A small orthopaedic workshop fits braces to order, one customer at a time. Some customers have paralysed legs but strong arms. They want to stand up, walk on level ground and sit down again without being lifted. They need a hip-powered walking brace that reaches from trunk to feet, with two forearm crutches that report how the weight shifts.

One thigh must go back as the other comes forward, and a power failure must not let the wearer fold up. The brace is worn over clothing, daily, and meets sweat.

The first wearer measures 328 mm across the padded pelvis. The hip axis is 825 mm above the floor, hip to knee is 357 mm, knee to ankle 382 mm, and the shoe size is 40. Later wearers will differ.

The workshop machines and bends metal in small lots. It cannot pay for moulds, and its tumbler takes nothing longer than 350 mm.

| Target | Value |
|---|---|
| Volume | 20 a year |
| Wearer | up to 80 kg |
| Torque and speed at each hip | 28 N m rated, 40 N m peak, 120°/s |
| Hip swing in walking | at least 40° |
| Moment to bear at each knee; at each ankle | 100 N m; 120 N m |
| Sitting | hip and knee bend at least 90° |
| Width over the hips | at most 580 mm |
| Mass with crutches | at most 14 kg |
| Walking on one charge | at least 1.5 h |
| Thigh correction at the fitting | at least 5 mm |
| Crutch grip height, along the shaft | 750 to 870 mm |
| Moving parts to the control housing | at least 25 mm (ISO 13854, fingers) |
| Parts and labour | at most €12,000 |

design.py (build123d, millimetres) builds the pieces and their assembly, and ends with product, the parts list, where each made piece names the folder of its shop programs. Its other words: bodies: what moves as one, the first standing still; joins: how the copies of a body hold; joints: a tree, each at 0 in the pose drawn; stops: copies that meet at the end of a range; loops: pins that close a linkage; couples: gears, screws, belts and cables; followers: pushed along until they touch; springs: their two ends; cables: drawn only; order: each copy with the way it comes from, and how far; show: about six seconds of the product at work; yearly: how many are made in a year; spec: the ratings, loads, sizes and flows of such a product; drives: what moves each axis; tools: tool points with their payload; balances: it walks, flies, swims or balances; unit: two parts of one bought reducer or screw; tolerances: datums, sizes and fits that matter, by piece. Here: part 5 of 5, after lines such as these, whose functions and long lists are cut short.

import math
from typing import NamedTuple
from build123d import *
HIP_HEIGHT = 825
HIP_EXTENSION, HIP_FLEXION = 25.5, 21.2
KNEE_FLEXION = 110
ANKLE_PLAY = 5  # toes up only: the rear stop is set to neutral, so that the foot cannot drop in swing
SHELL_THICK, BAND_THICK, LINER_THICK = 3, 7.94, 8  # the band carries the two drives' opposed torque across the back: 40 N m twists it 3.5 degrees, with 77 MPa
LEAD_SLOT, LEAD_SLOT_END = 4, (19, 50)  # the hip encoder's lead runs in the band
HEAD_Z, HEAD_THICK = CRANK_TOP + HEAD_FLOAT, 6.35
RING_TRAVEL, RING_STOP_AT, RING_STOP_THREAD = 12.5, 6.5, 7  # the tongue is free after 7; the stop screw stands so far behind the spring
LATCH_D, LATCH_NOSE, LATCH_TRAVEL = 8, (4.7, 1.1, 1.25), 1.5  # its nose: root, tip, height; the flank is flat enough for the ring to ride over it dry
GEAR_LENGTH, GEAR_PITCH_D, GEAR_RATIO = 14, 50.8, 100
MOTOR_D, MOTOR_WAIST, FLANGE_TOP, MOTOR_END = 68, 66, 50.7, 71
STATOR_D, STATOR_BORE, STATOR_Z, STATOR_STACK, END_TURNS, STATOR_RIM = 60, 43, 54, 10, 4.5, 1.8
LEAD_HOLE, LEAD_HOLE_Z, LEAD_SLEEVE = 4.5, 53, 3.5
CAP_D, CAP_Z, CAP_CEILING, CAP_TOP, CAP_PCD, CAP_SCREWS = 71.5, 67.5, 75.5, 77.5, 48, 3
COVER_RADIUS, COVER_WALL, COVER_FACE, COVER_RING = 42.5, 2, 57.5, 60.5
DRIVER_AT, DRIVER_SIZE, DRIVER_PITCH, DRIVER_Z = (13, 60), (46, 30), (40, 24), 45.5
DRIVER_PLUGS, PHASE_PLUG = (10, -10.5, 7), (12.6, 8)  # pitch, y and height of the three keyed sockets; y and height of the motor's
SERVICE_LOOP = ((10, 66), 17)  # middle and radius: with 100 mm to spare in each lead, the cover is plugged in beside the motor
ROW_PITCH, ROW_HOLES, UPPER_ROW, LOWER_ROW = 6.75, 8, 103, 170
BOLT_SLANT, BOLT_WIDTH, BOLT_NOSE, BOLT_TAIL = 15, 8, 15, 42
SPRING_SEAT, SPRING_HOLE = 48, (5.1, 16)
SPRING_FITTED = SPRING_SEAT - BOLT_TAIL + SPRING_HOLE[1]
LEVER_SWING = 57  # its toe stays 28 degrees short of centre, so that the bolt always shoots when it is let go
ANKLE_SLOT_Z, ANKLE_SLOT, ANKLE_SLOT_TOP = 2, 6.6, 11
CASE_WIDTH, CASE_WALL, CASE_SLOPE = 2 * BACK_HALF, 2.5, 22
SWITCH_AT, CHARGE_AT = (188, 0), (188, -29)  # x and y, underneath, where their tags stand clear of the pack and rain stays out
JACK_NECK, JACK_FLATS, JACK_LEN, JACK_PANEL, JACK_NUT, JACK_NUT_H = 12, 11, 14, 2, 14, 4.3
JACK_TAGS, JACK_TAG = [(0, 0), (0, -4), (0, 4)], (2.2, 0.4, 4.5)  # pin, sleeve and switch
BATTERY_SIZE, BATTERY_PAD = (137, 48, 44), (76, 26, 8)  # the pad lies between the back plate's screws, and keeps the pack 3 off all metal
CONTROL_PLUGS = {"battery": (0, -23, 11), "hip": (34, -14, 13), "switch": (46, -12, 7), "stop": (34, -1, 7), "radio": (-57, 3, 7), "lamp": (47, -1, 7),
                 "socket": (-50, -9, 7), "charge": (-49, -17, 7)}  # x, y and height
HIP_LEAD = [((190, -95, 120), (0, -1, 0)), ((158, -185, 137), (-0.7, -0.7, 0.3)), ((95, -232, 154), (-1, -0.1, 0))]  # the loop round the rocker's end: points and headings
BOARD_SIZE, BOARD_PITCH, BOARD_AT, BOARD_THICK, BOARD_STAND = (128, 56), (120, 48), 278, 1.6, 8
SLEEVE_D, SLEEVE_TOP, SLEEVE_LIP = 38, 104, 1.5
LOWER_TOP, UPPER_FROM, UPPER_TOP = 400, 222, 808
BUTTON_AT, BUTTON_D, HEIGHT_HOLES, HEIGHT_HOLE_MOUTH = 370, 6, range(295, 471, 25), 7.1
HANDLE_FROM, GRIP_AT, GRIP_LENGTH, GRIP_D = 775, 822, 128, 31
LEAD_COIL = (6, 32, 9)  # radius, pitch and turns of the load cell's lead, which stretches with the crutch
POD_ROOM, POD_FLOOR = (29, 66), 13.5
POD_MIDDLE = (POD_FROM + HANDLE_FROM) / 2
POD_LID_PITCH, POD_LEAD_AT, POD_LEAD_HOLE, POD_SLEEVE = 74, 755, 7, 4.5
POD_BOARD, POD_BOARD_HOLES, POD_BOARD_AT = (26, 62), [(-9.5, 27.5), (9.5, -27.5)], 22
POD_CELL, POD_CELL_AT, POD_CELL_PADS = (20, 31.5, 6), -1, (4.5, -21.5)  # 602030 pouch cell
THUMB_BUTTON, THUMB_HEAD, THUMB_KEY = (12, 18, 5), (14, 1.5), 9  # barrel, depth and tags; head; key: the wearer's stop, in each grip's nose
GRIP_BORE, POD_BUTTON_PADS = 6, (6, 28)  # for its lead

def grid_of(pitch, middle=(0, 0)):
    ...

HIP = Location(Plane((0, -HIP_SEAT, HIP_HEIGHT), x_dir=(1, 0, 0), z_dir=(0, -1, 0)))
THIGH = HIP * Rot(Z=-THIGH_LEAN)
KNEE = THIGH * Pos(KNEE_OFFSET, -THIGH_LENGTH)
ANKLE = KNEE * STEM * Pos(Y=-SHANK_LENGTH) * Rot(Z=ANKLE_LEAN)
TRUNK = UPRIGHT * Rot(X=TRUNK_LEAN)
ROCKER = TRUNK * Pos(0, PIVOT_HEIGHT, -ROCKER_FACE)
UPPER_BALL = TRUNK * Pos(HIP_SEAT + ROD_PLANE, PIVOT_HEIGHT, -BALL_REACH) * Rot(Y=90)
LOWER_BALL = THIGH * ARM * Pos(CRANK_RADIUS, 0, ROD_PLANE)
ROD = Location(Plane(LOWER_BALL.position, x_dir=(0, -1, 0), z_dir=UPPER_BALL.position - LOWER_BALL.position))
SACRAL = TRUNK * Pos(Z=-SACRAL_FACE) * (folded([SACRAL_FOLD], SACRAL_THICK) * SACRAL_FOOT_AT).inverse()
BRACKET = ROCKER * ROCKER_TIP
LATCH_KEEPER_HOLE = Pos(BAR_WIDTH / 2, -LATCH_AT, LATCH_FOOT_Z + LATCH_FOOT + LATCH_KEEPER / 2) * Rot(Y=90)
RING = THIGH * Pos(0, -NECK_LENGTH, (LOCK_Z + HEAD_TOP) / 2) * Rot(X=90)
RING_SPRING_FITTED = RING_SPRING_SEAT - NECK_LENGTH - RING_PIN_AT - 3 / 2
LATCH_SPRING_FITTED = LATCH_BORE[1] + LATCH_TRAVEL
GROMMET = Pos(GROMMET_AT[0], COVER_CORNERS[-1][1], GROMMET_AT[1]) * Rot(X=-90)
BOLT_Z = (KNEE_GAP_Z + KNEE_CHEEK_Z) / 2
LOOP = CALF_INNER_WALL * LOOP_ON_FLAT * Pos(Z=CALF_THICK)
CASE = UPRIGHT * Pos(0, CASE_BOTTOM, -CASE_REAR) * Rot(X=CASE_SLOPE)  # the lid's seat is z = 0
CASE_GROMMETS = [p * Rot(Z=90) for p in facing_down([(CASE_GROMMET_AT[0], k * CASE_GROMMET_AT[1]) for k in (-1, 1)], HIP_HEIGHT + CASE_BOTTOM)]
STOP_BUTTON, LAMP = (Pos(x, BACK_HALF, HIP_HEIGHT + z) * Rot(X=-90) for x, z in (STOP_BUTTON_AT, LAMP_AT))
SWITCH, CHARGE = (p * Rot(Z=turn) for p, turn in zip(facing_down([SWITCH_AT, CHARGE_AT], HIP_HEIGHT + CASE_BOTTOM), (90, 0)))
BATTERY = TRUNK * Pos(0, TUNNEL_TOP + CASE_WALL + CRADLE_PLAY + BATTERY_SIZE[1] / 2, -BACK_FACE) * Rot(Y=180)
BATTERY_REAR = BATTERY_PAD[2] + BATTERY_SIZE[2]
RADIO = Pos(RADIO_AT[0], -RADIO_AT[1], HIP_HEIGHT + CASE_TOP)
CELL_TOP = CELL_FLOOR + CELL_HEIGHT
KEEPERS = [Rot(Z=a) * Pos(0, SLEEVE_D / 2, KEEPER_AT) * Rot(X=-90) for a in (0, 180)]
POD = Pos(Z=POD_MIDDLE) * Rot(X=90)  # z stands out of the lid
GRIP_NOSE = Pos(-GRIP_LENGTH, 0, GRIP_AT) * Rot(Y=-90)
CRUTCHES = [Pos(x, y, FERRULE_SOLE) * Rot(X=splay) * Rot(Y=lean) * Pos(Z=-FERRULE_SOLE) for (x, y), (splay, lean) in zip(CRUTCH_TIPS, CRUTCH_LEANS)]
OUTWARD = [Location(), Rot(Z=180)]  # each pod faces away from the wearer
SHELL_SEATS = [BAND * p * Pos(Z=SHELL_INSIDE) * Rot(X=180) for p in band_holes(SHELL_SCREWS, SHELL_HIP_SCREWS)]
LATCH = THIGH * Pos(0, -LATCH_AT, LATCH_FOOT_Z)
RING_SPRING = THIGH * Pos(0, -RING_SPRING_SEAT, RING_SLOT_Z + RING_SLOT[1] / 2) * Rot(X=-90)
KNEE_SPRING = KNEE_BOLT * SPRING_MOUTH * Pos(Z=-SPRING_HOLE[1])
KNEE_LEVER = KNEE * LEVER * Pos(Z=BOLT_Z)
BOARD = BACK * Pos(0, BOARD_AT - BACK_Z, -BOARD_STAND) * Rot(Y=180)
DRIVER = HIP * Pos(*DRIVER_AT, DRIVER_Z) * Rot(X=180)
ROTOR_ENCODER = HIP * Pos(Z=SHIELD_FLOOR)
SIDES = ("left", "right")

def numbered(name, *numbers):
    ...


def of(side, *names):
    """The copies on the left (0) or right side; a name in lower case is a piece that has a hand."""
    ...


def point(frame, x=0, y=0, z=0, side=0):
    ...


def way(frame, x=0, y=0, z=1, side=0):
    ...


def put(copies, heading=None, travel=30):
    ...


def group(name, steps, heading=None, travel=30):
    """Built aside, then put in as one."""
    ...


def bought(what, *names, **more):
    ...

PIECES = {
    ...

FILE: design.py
    **bought(f"double snap button {BUTTON_D} mm for a 19 mm tube", "Snap button", material="spring steel", finish="zinc steel", grams=5, flexible=True),
    **bought("forearm crutch handle with open cuff, for a 22 mm tube", "Crutch handle", material="PA6", finish="black plastic", grams=230),
    **bought("sealed push button 12 mm, momentary, flush, normally closed, 2 A", "Thumb button", material="aluminium", finish="#222224 anodised aluminium", grams=5),
}

SIT_FLEXION = 123  # the thigh's neck meets the gear housing's bridge
FORWARD, BACKWARD = [0, 1, 0], [0, -1, 0]  # axes that swing a hanging limb so


def side_bodies(s):
    name = SIDES[s]
    return {
        f"{name} crank": of(s, "crank", "Hub", "Hub magnet", "Crank screw", "Crank dowel", "Flexspline", "Flexspline screw", "Flexspline dowel", "Inner clamp", "Inner shim", "Main bearing inner ring",
                            "Nose bearing outer ring", "Wave washer", "Lower ball", "Crank pin"),
        f"{name} rotor": of(s, "Rotor shaft", "Rotor", "Rotor magnet", "Wave generator", "Wave generator screw", "Nose bearing inner ring", "Tail bearing inner ring"),
        f"{name} rod": of(s, "Turnbuckle", "Lower rod end", "Lower jam nut", "Upper rod end", "Upper jam nut"),
        f"{name} thigh": of(s, "thigh head", "Thigh bush", "Grease plug", "Ring spring", "Ring stop screw", "Latch spring", "Latch keeper", "Thigh channel", "Thigh bar", "Channel screw", "Socket screw", "knee head", "Knee bush"),
        f"{name} lock ring": of(s, "Lock ring", "Ring pin"),
        f"{name} latch": of(s, "Latch button"),
        f"{name} shank": of(s, "knee body", "knee cheek", "Knee pivot screw", "Cheek screw", "Knee stop pin", "Knee spring", "Lever pin", "Shank bar", "shank shell", "calf pad", "Calf rivet",
                            "knee strap", "strap tape", "shin pad", "Strap clamp", "Strap screw", "Strap loop", "Loop rivet", "Stem screw", "Shank bar screw",
                            "Ankle bar", "Ankle bar screw", "Ankle body", "Ankle screw", "Ankle pivot", "Ankle pivot screw", "Ankle stop pin", "Ankle stop screw"),
        f"{name} knee lever": of(s, "Knee lever"),
        f"{name} knee bolt": of(s, "Knee bolt"),
        f"{name} foot": of(s, "stirrup", "Shoe sole", "Shoe upper", "Shoe rivet", "Instep loop", "Heel loop", "Sole screw", "Sole washer", "Sole nut", "Footbed", "Insole"),
    }


def side_joins(s):
    joins = {
        "press": [("Hub", "Main bearing inner ring"), ("Rotor shaft", "Nose bearing inner ring"), ("Rotor shaft", "Tail bearing inner ring"),
                  ("Hip plate", "Bridge dowel"), ("Hip plate", "Plate dowel"), ("Hub", "Crank dowel"), ("Hub", "Flexspline dowel"), ("Flexspline", "Flexspline dowel"), ("Rocker bracket", "Bracket dowel"),
                  ("thigh head", "Thigh bush"), ("knee head", "Knee bush"), ("knee body", "Knee stop pin"), ("knee body", "Lever pin"), ("Cell plunger", "Ferrule"),
                  ("Motor housing", "Motor lead sleeve"), ("Crutch pod", "Crutch lead sleeve")],
        "glue": [("Hub", "Hub magnet"), ("Rotor shaft", "Rotor magnet"), ("Rotor shaft", "Rotor"), ("Motor housing", "Stator"), ("knee strap", "shin pad"),
                 ("End shield", "Tail bearing outer ring"), ("shank shell", "calf pad"),
                 ("shank shell", "Shank bar"),  # bedded in epoxy, which keeps sweat out of the lap; the screws carry the load
                 ("shank shell", "Ankle bar"),  # bedded in epoxy, which also fills the play round the spigots; these carry the moment, and the screws only clamp
                 ("Ankle body", "Ankle bar"), ("Shoe sole", "stirrup"), ("Shoe sole", "Shoe upper"), ("Shoe sole", "Footbed"), ("Footbed", "Insole"),
                 ("Cell plunger", "Cell sleeve"), ("Cell sleeve", "Wiper"), ("Upper tube", "Crutch handle"), ("Upper tube", "Crutch pod"),
                 ("Crutch pod", "Crutch cell"), ("Crutch handle", "Thumb button")],
        "snap": [("hip cover", "Grommet"), ("Lower tube", "Snap button")],
        "sew": [("knee strap", "strap tape")],
        "linked": [("Shoe upper", "Instep loop"), ("Shoe upper", "Heel loop")],
        "stake": [("shank shell", "Calf rivet")],
    }
    guides = [[seat, bush, "press"] for seat, bush in zip(of(s, "Cell plunger", "Cell sleeve"), of(s, "Guide bush"))]
    return guides + [[*of(s, one), copy, how] for how, pairs in joins.items() for one, other in pairs for copy in of(s, other)]


def side_joints(s):
    name = SIDES[s]
    joint = lambda what, kind, on, moves, frame, axis, **more: {"name": f"{name} {what}", "type": kind, "on": on if on == "trunk" else f"{name} {on}", "moves": f"{name} {moves}", "at": point(frame, side=s), "axis": axis, **more}
    return [
        joint("hip", "hinge", "trunk", "crank", HIP, FORWARD, range=[-HIP_EXTENSION, HIP_FLEXION]),
        joint("rotor", "hinge", "trunk", "rotor", HIP * Pos(Z=STATOR_Z), FORWARD),
        joint("rod", "ball", "crank", "rod", LOWER_BALL, way(ROD, side=s)),
        joint("sit", "hinge", "crank", "thigh", HIP * Pos(Z=HEAD_Z), FORWARD, range=[0, SIT_FLEXION], after={f"{name} lock ring": RING_TRAVEL}, holds_by=of(s, "Lock ring", "crank"), lifted=True),
        joint("lock ring", "slide", "thigh", "lock ring", RING, way(RING, side=s), range=[0, RING_TRAVEL], holds_by=of(s, "Latch button", "Lock ring")),
        joint("latch", "slide", "thigh", "latch", LATCH, way(LATCH, z=-1, side=s), range=[0, LATCH_TRAVEL]),
        joint("knee", "hinge", "thigh", "shank", KNEE * Pos(Z=BOLT_Z), BACKWARD, range=[0, KNEE_FLEXION], after={f"{name} knee lever": LEVER_SWING}, holds_by=of(s, "Knee bolt", "knee head"), lifted=True),
        joint("knee bolt", "slide", "shank", "knee bolt", KNEE_SPRING, way(KNEE_SPRING, side=s), range=[0, SPRING_SEAT - BOLT_TAIL]),
        joint("knee lever", "hinge", "shank", "knee lever", KNEE_LEVER, FORWARD, range=[0, LEVER_SWING], holds_by="hand"),
        joint("ankle", "hinge", "shank", "foot", ANKLE * Pos(Z=ANKLE_SLOT_Z), FORWARD, range=[0, ANKLE_PLAY], holds_by="load", lifted=True),
    ]


def side_stops(s):
    stop = lambda joint, at, between: {"joint": f"{SIDES[s]} {joint}", "at": at, "between": between}
    front, rear = of(s, "Ankle stop pin")
    return [
        stop("sit", 0, of(s, "thigh head", "crank")), stop("sit", SIT_FLEXION, of(s, "thigh head", "Gear housing")),
        stop("lock ring", 0, of(s, "Lock ring", "thigh head")), stop("lock ring", RING_TRAVEL, of(s, "Lock ring", "Ring stop screw")),
        stop("latch", 0, of(s, "Latch button", "Latch keeper")), stop("latch", LATCH_TRAVEL, of(s, "Latch button", "thigh head")),
        stop("knee", 0, of(s, "knee head", "knee body")), stop("knee", KNEE_FLEXION, of(s, "knee head", "Knee stop pin")),
        stop("knee lever", 0, of(s, "Knee lever", "knee body")), stop("knee lever", LEVER_SWING, of(s, "Knee lever", "knee body")),
        stop("ankle", ANKLE_PLAY, [*of(s, "stirrup"), front]), stop("ankle", 0, [*of(s, "stirrup"), rear]),
    ]


def hip_order(s):
    """The actuator is built from its hub outward, with the thigh's head in it. Both small bearings are pressed on the loose rotor shaft; hub and end shield slide over them."""
    name, out, inward, down = SIDES[s], way(HIP, side=s), way(HIP, z=-1, side=s), way(RING, side=s)
    step = lambda heading, *names, travel=30: put(of(s, *names), heading, travel)
    rings = lambda which: (f"{which} bearing outer ring", f"{which} bearing inner ring")
    return [
        step(None, "Hub"), step(inward, "Hub magnet"), step(inward, "Crank dowel"),
        *group(f"{name} thigh head", [step(None, "thigh head"), step(out, "Thigh bush"), step(out, "Grease plug"), step(way(RING_SPRING, side=s), "Ring spring", travel=35),
                                     step(out, "Latch spring"), step(out, "Latch button"), step(way(THIGH * LATCH_KEEPER_HOLE, side=s), "Latch keeper", travel=15)], inward),
        step(inward, "crank"), step(inward, "Crank screw"),
        {**step(down, "Lock ring", travel=110), "aside": {of(s, "Latch button")[0]: [LATCH_NOSE[2] * v for v in inward]}}, step(inward, "Ring pin"), step(inward, "Ring stop screw"),
        *group(f"{name} gear housing", [step(None, "Gear housing"), step(out, *rings("Main"))], out, 40),
        *group(f"{name} hip plate", [step(None, "Hip plate"), step(out, "Bridge dowel"), step(inward, "Plate dowel")], inward),
        step(inward, "Bridge screw"), step(inward, "Hip encoder"), step(inward, "Hip encoder screw"), step(out, "Outer shim", "Inner shim"), step(out, "Outer clamp"), step(out, "Inner clamp"),
        step(out, "Flexspline"), step(out, "Flexspline dowel"), step(out, "Flexspline screw"), step(out, "Gear seal"), step(out, "Circular spline"), step(out, "Spline screw"), step(out, "Wave washer"),
        *group(f"{name} rotor", [step(None, "Rotor shaft"), step(out, "Rotor"), step(out, "Rotor magnet"), step(inward, "Wave generator"), step(inward, "Wave generator screw"),
                                 step(inward, *rings("Nose")), step(out, *rings("Tail"))], out),
        *group(f"{name} motor", [step(None, "Motor housing"), step(way(HIP, 0, 1, 0, s), "Motor lead sleeve"), step(out, "Stator", "Stator winding")], out), step(out, "Flange screw"),
        step(out, "End shield"), step(out, "Shield screw"), step(out, "Rotor encoder"), step(out, "Rotor encoder screw"),
    ]


def cover_order(s):
    name, out, inward = SIDES[s], way(HIP, side=s), way(HIP, z=-1, side=s)
    cover = [put(of(s, "hip cover")), put(of(s, "Motor driver"), inward, 50), put(of(s, "Driver screw"), inward, 50), put(of(s, "Grommet"), [0, 0, 1], 10),
             put(of(s, "Cable tie"), inward, 50)]
    return [*group(f"{name} hip cover", cover, out, 80), *[put(of(s, piece), out) for piece in ("Cover screw", "Motor cap", "Cap screw")]]


def rod_order(s):
    name, out, up, down = SIDES[s], way(HIP, side=s), way(ROD, side=s), way(ROD, z=-1, side=s)
    end = lambda which, free: [put(of(s, f"{which} rod end", f"{which} ball")), put(of(s, f"{which} jam nut"), free)]
    rod = [put(of(s, "Turnbuckle")), *group(f"{name} lower rod end", end("Lower", up), down), *group(f"{name} upper rod end", end("Upper", down), up)]
    return [*group(f"{name} rod", rod, out), put(of(s, "Crank pin", "Rocker pin"), out)]

def leg_order(s):
    name, out, inward, up = SIDES[s], way(HIP, side=s), way(HIP, z=-1, side=s), [0, 0, 1]
    step = lambda heading, *names, travel=20: put(of(s, *names), heading, travel)
    foot = [step(None, "Shoe sole"), step(up, "Footbed"), step(up, "stirrup"), step(up, "Sole screw"), *[step([0, 0, -1], piece) for piece in ("Sole washer", "Sole nut")],
            step(up, "Insole"), *group(f"{name} upper", [step(None, "Shoe upper", "Instep loop", "Heel loop"), step(out, "Shoe rivet")], up, 90)]
    shell = [step(None, "shank shell"), *[step(way(LOOP, side=s), piece) for piece in ("Strap loop", "Loop rivet")]]
    ankle = [*group(f"{name} shoe", foot), step(way(ANKLE, 0, 1, 0, s), "Ankle body", travel=30), step(inward, "Ankle pivot"), step(inward, "Ankle pivot screw"),
             *[step(way(ANKLE, 0, 1, 0, s), piece, travel=45) for piece in ("Ankle stop pin", "Ankle stop screw")]]
    return [
        step(None, "knee body"), step(out, "Knee stop pin", "Lever pin"), step(out, "Knee lever"),
        *group(f"{name} knee bolt", [step(None, "Knee bolt"), step(way(KNEE_SPRING, side=s), "Knee spring")], out),
        *group(f"{name} knee head", [step(None, "knee head"), step(out, "Knee bush")], out),
        step(out, "knee cheek"), step(out, "Knee pivot screw", "Cheek screw"), step(out, "Thigh bar"), step(out, "Socket screw"),
        step(inward, "Shank bar"), *group(f"{name} shank shell", shell, inward), step(inward, "Stem screw", "Shank bar screw"), step(out, "Ankle bar"), step(inward, "Ankle bar screw"),
        step(out, "Strap clamp"), *[{**put(of(s, piece)), "in_place": "threaded"} for piece in ("knee strap", "strap tape", "shin pad")], step(out, "Strap screw"),
        step([-1, 0, 0], "calf pad", travel=10), step(out, "Calf rivet"),
        *group(f"{name} ankle", ankle, way(ANKLE, 0, -1, 0, s), 40), step(out, "Ankle screw"),
    ]


def crutch_order(s):
    crutch = CRUTCHES[s]
    up, down, out = way(crutch), way(crutch, z=-1), way(crutch * OUTWARD[s] * POD)
    step = lambda heading, *names, travel=30: put(of(s, *names), heading, travel)
    keepers = [put([screw], way(crutch * place), 15) for screw, place in zip(of(s, "Keeper screw"), KEEPERS)]
    lower, upper = of(s, "Guide bush")
    sleeve = group(f"{SIDES[s]} sleeve", [step(None, "Cell sleeve"), put([upper], up), step(up, "Wiper")], up)
    return [step(None, "Cell plunger"), step(up, "Load cell", travel=40), put([lower], up), *sleeve, step(up, "Lower tube", travel=70), *keepers, step(down, "Ferrule"), step(up, "Snap button", travel=65),
            step(up, "Upper tube", travel=290), step(up, "Crutch pod", travel=120), step(up, "Crutch handle", travel=40), step(way(crutch * GRIP_NOSE), "Thumb button"),
            step(out, "Crutch lead sleeve"), step(out, "Crutch cell"), step(out, "Crutch board"), put(of(s, "Pod screw")[:2], out), step(out, "Pod lid"), put(of(s, "Pod screw")[2:], out)]


def trunk_order():
    front, rear = way(TRUNK), way(TRUNK, z=-1)
    beside = lambda frame, z: [way(frame, z=z, side=s) for s in (0, 1)]
    brackets = [put(of(s, piece), beside(BRACKET, z)[s]) for s in (0, 1) for piece, z in (("Bracket dowel", 1), ("Rocker bracket", 1), ("Bracket screw", 1), ("Bracket nut", -1))]
    return [
        put(["Trunk shell-1"]), put(["Pelvic band-1"], rear, 200),
        *[put([f"{piece}-{k + 1}"], way(seat)) for k, seat in enumerate(SHELL_SEATS) for piece in ("Shell washer", "Shell screw")],
        *group("pivot", [put(["Pivot anchor-1"]), put(["Pivot stud-1"], front)], rear), put(numbered("Anchor screw", 1, 2, 3), front),
        put(["Sacral plate-1"], rear, 50), put(numbered("Sacral screw", 1, 2), rear), put(["Sacral pad-1"], way(SACRAL)),
        *[step for s in (0, 1) for step in (*group(f"{SIDES[s]} belt", [put(of(s, "Belt")), put(of(s, "Belt clamp"), [0, 0, 1], 45)], [-1, 0, 0], 60), put(of(s, "Belt rivet"), way(HIP, side=s), 15))],
        put(["Buckle socket-1", "Buckle plug-1"], [-1, 0, 0]), put(["Belly pad-1"], [1, 0, 0]),
        *[put([copy], rear) for copy in ("Thrust washer-1", "Thrust cage-1", "Thrust washer-2")],
        *group("rocker", [put(["Rocker-1"]), put(["Pivot bush-1"], rear), *brackets], rear, 100),
        *[put([copy], rear) for copy in ("Thrust washer-3", "Thrust cage-2", "Thrust washer-4", "Pivot shim-1", "Pivot cap-1", "Pivot screw-1")],
    ]


def control_order():
    front, rear, lid, four = [-1, 0, 0], [1, 0, 0], way(CASE, z=-1), (1, 2, 3, 4)
    plate = [put(["Back plate-1"]), put(numbered("Standoff", *four), rear), put(numbered("Standoff screw", *four), front),
             put(["Controller board-1"], rear), put(numbered("Board screw", *four), rear), put(["Battery pad-1"], way(BATTERY))]
    case = [put(["Control case-1"]), put(numbered("Insert", *four), front, 10), put(numbered("Insert", 5, 6, 7, 8), lid, 10),
            *[step for s in (0, 1) for step in (put(of(s, "Case grommet"), way(CASE_GROMMETS[s], z=-1), 10), put(of(s, "Case cable tie"), lid))],
            put(["Main switch-1"], way(SWITCH)), put(["Stop button body-1", "Stop button head-1"], way(STOP_BUTTON)),
            *[put([copy], way(STOP_BUTTON, z=-1), 15) for copy in ("Stop button nut-1", "Stop button contacts-1")],
            put(["Charge socket-1", "Charge socket contacts-1"], way(CHARGE)), put(["Charge socket nut-1"], way(CHARGE, z=-1), 20), put(["Status lamp-1"], way(LAMP, z=-1), 15), put(["Radio-1"], [0, 0, 1])]
    return [*group("back plate", plate, way(TRUNK, z=-1), 60), *[put(numbered(piece, *four), way(TRUNK, z=-1)) for piece in ("Back washer", "Back screw")],
            *group("case", case, rear, 90), put(numbered("Case screw", *four), front), put(["Battery-1"], way(BATTERY), 70),
            put(["Control lid-1"], lid), put(numbered("Lid screw", *four), lid), put(["Back pad-1"], front)]


def side_order(s):
    name, out, inward = SIDES[s], way(HIP, side=s), way(HIP, z=-1, side=s)
    upper, lower = of(s, "Channel screw")[:ROW_HOLES // 2], of(s, "Channel screw")[ROW_HOLES // 2:]
    return [*group(f"{name} actuator", hip_order(s), out), put(of(s, "Plate screw"), inward), *cover_order(s), *rod_order(s), put(of(s, "Thigh channel"), inward), put(upper, out),
            *group(f"{name} leg", leg_order(s), out), put(lower, out), *group(f"{name} crutch", crutch_order(s), out)]


def lead(d, colour, *stations, side=0):
    """A cable on the trunk; each station is a frame, a point in it and the way that the cable runs there."""
    return {"d": d, "finish": f"{colour} rubber", "through": [["trunk", point(frame, *at, side=side), way(frame, *heading, side=side)] for frame, at, heading in stations]}


def plugged(name, across_by=0):
    """The station at which a lead enters its plug on the controller."""
    x, y, height = CONTROL_PLUGS[name]
    return BOARD, (x + across_by, y, BOARD_THICK + height), (0, 0, -1)


def control_leads():  # every tag of switch, socket and lamp has a heat-shrink sleeve, which is not drawn
    up, top = (0, 1, 0), BATTERY_SIZE[1] / 2
    battery = [lead(3, colour, (BATTERY, (30, top, 39 + x), (-1, 0.6, 0)), (BATTERY, (14, top + 5, 39 + x), (-1, 0, 0)), plugged("battery", -x)) for colour, x in (("red", -2.5), ("black", 2.5))]
    behind = lambda x: [(BATTERY, (x, y, BATTERY_REAR + 4), up) for y in (-6, top + 4)]
    switch = [lead(1.2, "red", (SWITCH, (x, 0, -17), (0, 0, -1)), *behind(-x), plugged("switch", -x * 1.25 / 3.5)) for x in (-3.5, 3.5)]
    stop = [lead(1.2, "yellow", (STOP_BUTTON, (x, y, -34), (0, 0, -1)), plugged("stop", 2.5 * k - 3.75)) for k, (x, y) in enumerate(grid_of((8.8, 13.3)))]
    radio = lead(3, "grey", (RADIO, (0, 0, 0), (0, 0, -1)), (RADIO, (0, 0, -CASE_WALL), (0, 0, -1)), (RADIO, (9, 0, -20), (0.3, 0, -1)), plugged("radio"))
    socket = [lead(1.6, colour, (CHARGE, (*tag, -JACK_LEN - JACK_TAG[2]), (0, 0, -1)), *behind(CHARGE_AT[1] + 2.5 * k), plugged("socket", 2.5 * k))
              for colour, tag, k in zip(("red", "black", "white"), JACK_TAGS, (-1, 0, 1))]
    charge = [lead(1.6, colour, (BATTERY, (x - 50, top, 34), up), plugged("charge", x)) for colour, x in (("red", -1.25), ("black", 1.25))]
    lamp = [lead(1, colour, (LAMP, (x, 0, -CASE_WALL - 5), (0, 0, -1)), (LAMP, (x - 4, -4, -36), (-0.4, 0, -1)), plugged("lamp", x)) for colour, x in (("red", -1.25), ("black", 1.25))]
    return [*battery, *switch, *stop, radio, *socket, *charge, *lamp]


def side_leads(s):
    up, down, outward, inward = (0, 1, 0), (0, -1, 0), (0, 0, 1), (0, 0, -1)
    world, (pitch, *plugs) = Pos(Z=HIP_HEIGHT), DRIVER_PLUGS
    x, y, height = CONTROL_PLUGS["hip"]
    hip = lead(6, "black", (BOARD, (-x, y, BOARD_THICK + height), outward), *[(world, at, (0.35, -0.1, -1)) for at in ((164, -42, 255), (180, -51, 208))],
               (CASE_GROMMETS[0], (0, 0, -8), outward), (CASE_GROMMETS[0], (0, 0, 22), outward),
               *[(world, at, heading) for at, heading in HIP_LEAD], (HIP * GROMMET, (0, 0, 2), inward), (HIP * GROMMET, (0, 0, -4), inward), (HIP, (DRIVER_AT[0] + pitch + 2, DRIVER_AT[1] - plugs[0] + 3, 39), down), side=s)
    (x, y), radius = SERVICE_LOOP
    spare = lambda z, *angles: [(HIP * Pos(x, y, z) * Rot(Z=a), (radius, 0, 0), down) for a in angles]
    socket = lambda dx, row, height: (DRIVER, (dx, row, BOARD_THICK + height), inward)
    phases = [lead(1.6, colour, (HIP, (dx, STATOR_D / 2 - STATOR_RIM, LEAD_HOLE_Z + dz), up), (HIP, (dx, MOTOR_D / 2 + 1, LEAD_HOLE_Z + dz), up), (HIP, (-8, 42 + 1.7 * k, 53), (-1, 0.3, 0)),
                   (HIP, (-17 + 1.7 * k, 48, 42), inward), *spare(26 + 2 * k, 180, 90, 0), socket(-4 * k, *PHASE_PLUG), side=s)
              for colour, dx, dz, k in (("red", -0.85, 0.5, -1), ("blue", 0, -1, 0), ("yellow", 0.85, 0.5, 1))]
    duct = MOTOR_D / 2 + 3.5
    rotor = lead(1.6, "grey", (ROTOR_ENCODER, (0, 5.1, 3.4), up), (HIP, (0, duct - 5.5, CAP_CEILING - 1), up), (HIP, (0, duct, CAP_CEILING - 6.5), inward), (HIP, (0, duct, COVER_FACE + 1), inward),
                 (HIP, (3, duct + 7, 53), (0.5, 1.5, -0.3)), (HIP, (6, 74, 51), up), (HIP, (6, 81, 42), inward), *spare(19, 0, -90, -180), socket(-pitch, *plugs), side=s)
    slot = Vector(LEAD_SLOT_END).normalized()
    in_slot = lambda r: (HIP, (*tuple(slot * r)[:2], -BAND_THICK / 2), tuple(slot))
    joint = lead(1.6, "grey", (HIP, (0, 5.1, -3.1), up), in_slot(18), in_slot(45), (HIP, (*tuple(slot * 52)[:2], 6), outward), *spare(14, -120, -210, -300), socket(0, *plugs), side=s)
    shaft = CRUTCHES[s] * OUTWARD[s]
    pod, (radius, pitch, turns) = shaft * POD, LEAD_COIL
    coil = [(shaft * Rot(Z=90 * k), (radius, 0, LOWER_TOP + 14 + k * pitch / 4), (0, 2 * math.pi * radius, pitch)) for k in range(4 * turns + 1)]
    cell = lead(2.4, "grey", (shaft, (0, 0, CELL_TOP + 3), outward), (shaft, (0, 0, SLEEVE_TOP), outward), (shaft, (5.4, 0, BUTTON_AT - 60), outward), (shaft, (5.4, 0, LOWER_TOP), outward),
                *coil, (shaft, (0, 2, POD_LEAD_AT - 12), outward), (pod, (0, POD_LEAD_AT - POD_MIDDLE, 9), outward), (pod, (0, POD_LEAD_AT - POD_MIDDLE, POD_BOARD_AT), outward))
    supply = [lead(1, colour, (pod, (x, POD_CELL_AT - POD_CELL[1] / 2, POD_FLOOR + 3), down), (pod, (x, POD_CELL_PADS[1], POD_BOARD_AT), outward)) for colour, x in (("red", POD_CELL_PADS[0] - 1.8), ("black", POD_CELL_PADS[0] + 1.8))]
    nose, hole = CRUTCHES[s] * GRIP_NOSE, POD_LEAD_AT - POD_MIDDLE + 1.7
    thumb = [lead(0.9, "yellow", (nose, (5 * k, 0, -sum(THUMB_BUTTON[1:])), inward), (nose, (k, 0, -35), inward), (nose, (k, 0, 6 - GRIP_LENGTH), inward), (shaft, (k, 0, UPPER_TOP), inward),
                  (shaft, (k, 0, POD_LEAD_AT + 12), inward), (pod, (k, hole, 8), outward), (pod, (k, hole, POD_FLOOR + 1), outward), (pod, (POD_BUTTON_PADS[0] + 3.6 * k, POD_BUTTON_PADS[1], POD_BOARD_AT), outward))
             for k in (-0.5, 0.5)]
    return [hip, *phases, rotor, joint, cell, *supply, *thumb]


def stride(s):
    """One leg swings through while the rocker takes the other back."""
    return {"move": {"left hip": (21, -25)[s], f"{SIDES[s]} ankle": 0, f"{SIDES[1 - s]} ankle": ANKLE_PLAY}, "seconds": 1.1}


def both(**values):
    return {f"{side} {joint.replace('_', ' ')}": value for side in SIDES for joint, value in values.items()}


product = {
    "name": "Powered reciprocating gait orthosis",
    "yearly": 20,
    "pieces": PIECES,
    "bodies": {
        "trunk": ["Trunk shell-1"],
        "rocker": ["Rocker-1", "Pivot bush-1", *numbered("Thrust washer", 2, 3), *[copy for s in (0, 1) for copy in of(s, "Rocker bracket", "Bracket dowel", "Bracket screw", "Bracket nut", "Upper ball", "Rocker pin")]],
        **side_bodies(0), **side_bodies(1),
    },
    "joins": [
        ["Trunk liner-1", "Trunk shell-1", "glue"], ["Back pad-1", "Back plate-1", "glue"], ["Battery-1", "Battery pad-1", "glue"],
        ["Sacral pad-1", "Sacral plate-1", "glue"], ["Belly pad-1", "Belt-1", "glue"], ["Battery pad-1", "Back plate-1", "glue"],
        ["Pivot stud-1", "Pivot anchor-1", "press"], ["Pivot bush-1", "Rocker-1", "press"],
        ["Radio-1", "Control case-1", "glue"], ["Status lamp-1", "Control case-1", "glue"], ["Main switch-1", "Control case-1", "snap"],
        *[[grommet, "Control case-1", "glue"] for grommet in numbered("Case grommet", 1, 2)],
        *[[insert, "Control case-1", "press"] for insert in numbered("Insert", *range(1, 9))],  # melted in with a hot tip
        *side_joins(0), *side_joins(1),
    ],
    "joints": [{"name": "rocker", "type": "hinge", "on": "trunk", "moves": "rocker", "at": point(ROCKER), "axis": way(ROCKER)}, *side_joints(0), *side_joints(1)],
    "stops": side_stops(0) + side_stops(1),
    "loops": [{"between": [f"{name} rod", "rocker"], "type": "ball", "at": point(UPPER_BALL, side=s), "axis": way(UPPER_BALL, side=s)} for s, name in enumerate(SIDES)],
    "couples": [{"follows": f"{name} rotor", "drive": f"{name} hip", "ratio": -GEAR_RATIO, "between": of(s, "Wave generator", "Flexspline"), "unit": True} for s, name in enumerate(SIDES)],
    "followers": [{"joint": f"{name} {joint}", "between": of(s, *between), "toward": -1} for s, name in enumerate(SIDES)
                  for joint, between in (("knee bolt", ("Knee bolt", "Knee lever")), ("latch", ("Latch button", "Lock ring")))],
    "springs": [{"copy": of(s, spring)[0], "from": [f"{name} {start}", point(frame, side=s)], "to": [f"{name} {end}", point(frame, z=length, side=s)]} for s, name in enumerate(SIDES)
                for spring, start, end, frame, length in (("Knee spring", "knee bolt", "shank", KNEE_SPRING, SPRING_FITTED), ("Ring spring", "thigh", "lock ring", RING_SPRING, RING_SPRING_FITTED),
                                                          ("Latch spring", "thigh", "latch", LATCH * Pos(Z=-LATCH_TRAVEL), LATCH_SPRING_FITTED))],
    # 0.45 N m at 2,000 rpm, through 100 to 1 at 65%; the driver's current limit sets the peak. The rocker ties the hips, so the two drives share one motion.
    "drives": [{"joint": f"{name} hip", "by": of(s, "Stator", "Rotor"), "rated": 28, "peak": 40, "speed": 120, "brake": False} for s, name in enumerate(SIDES)],
    "tools": [{"on": of(s, "knee body")[0], "at": point(KNEE, side=s), "payload_kg": 13} for s in (0, 1)],  # the swinging leg of an 80 kg wearer, as one mass at the knee
    # Rails: the 6S battery gives 22.2 V, 12 A at peak, through the 15 A fuse on the controller. Behind a 0.75 A fuse, the main switch feeds its 5 V converter (0.4 A) and the stop button, whose two contacts
    # (four leads) each feed the coil of one relay. The relays lie in series and pass 22.2 V to both hip leads; the first charges the drivers through 22 ohms, 1.1 A at most, before the second closes.
    # 5 V feeds the radio (radio lead), the status lamp (two leads, 5 mA, switched by the processor) and the 3.3 V regulator of processor, CAN transceiver and tilt sensor.
    # The charge socket (three leads) takes 25.2 V, 2 A through a 3 A fuse and a diode to the pack's protection board (two leads); a plug in it opens both coils' return. Walking draws about 50 W: two hours on a charge.
    # Each hip lead (2 x 1.5 mm2 and a CAN pair) ends on that hip's driver, which feeds its motor (three phase leads in one keyed plug, 8 A rated, 11.3 A at its limit) and, at 3.3 V, its rotor and hip encoders. There is no brake.
    # Each crutch has a 3.7 V cell (two leads, 30 mA in use, 15 uA asleep) for its board, which excites and reads the load cell (four-core lead) and sends the load and the cell's voltage by radio.
    # Asleep, the processor cuts the supply of both bridge and radio. Its thumb button (two leads) wakes it; in use, a press, a broken lead or 0.2 s without a message halts both hips where they are, and a second press opens the relays.
    "cables": [*control_leads(), *side_leads(0), *side_leads(1)],
    "order": [*trunk_order(), *control_order(), *side_order(0), *side_order(1), put(["Trunk liner-1"], way(TRUNK), 200)],
    "show": [stride(0), stride(1), stride(0), {"move": {"left hip": 0, **both(ankle=0)}, "seconds": 0.7},
             {"move": both(lock_ring=RING_TRAVEL), "seconds": 0.3}, {"move": both(sit=85), "seconds": 0.8}, {"move": both(knee_lever=LEVER_SWING), "seconds": 0.2},
             {"move": both(knee=80), "seconds": 0.6}, {"move": both(knee=0), "seconds": 0.6}, {"move": both(knee_lever=0), "seconds": 0.2},
             {"move": both(sit=0), "seconds": 0.8}, {"move": both(lock_ring=0), "seconds": 0.2}],
    # The dowel holes of each pair are reamed through both pieces while they are screwed together; the pieces are marked, and stay a set.
    "tolerances": {"together": [["Hub", "Left crank"], ["Hub", "Right crank"], ["Hip plate", "Pelvic band"]]},
    "balances": True,
    "spec": {"grams": 10700, "volts": 22.2,
             "loads": [{"joint": "left knee", "newton_metres": 100}, {"joint": "left ankle", "newton_metres": 120}]},
}
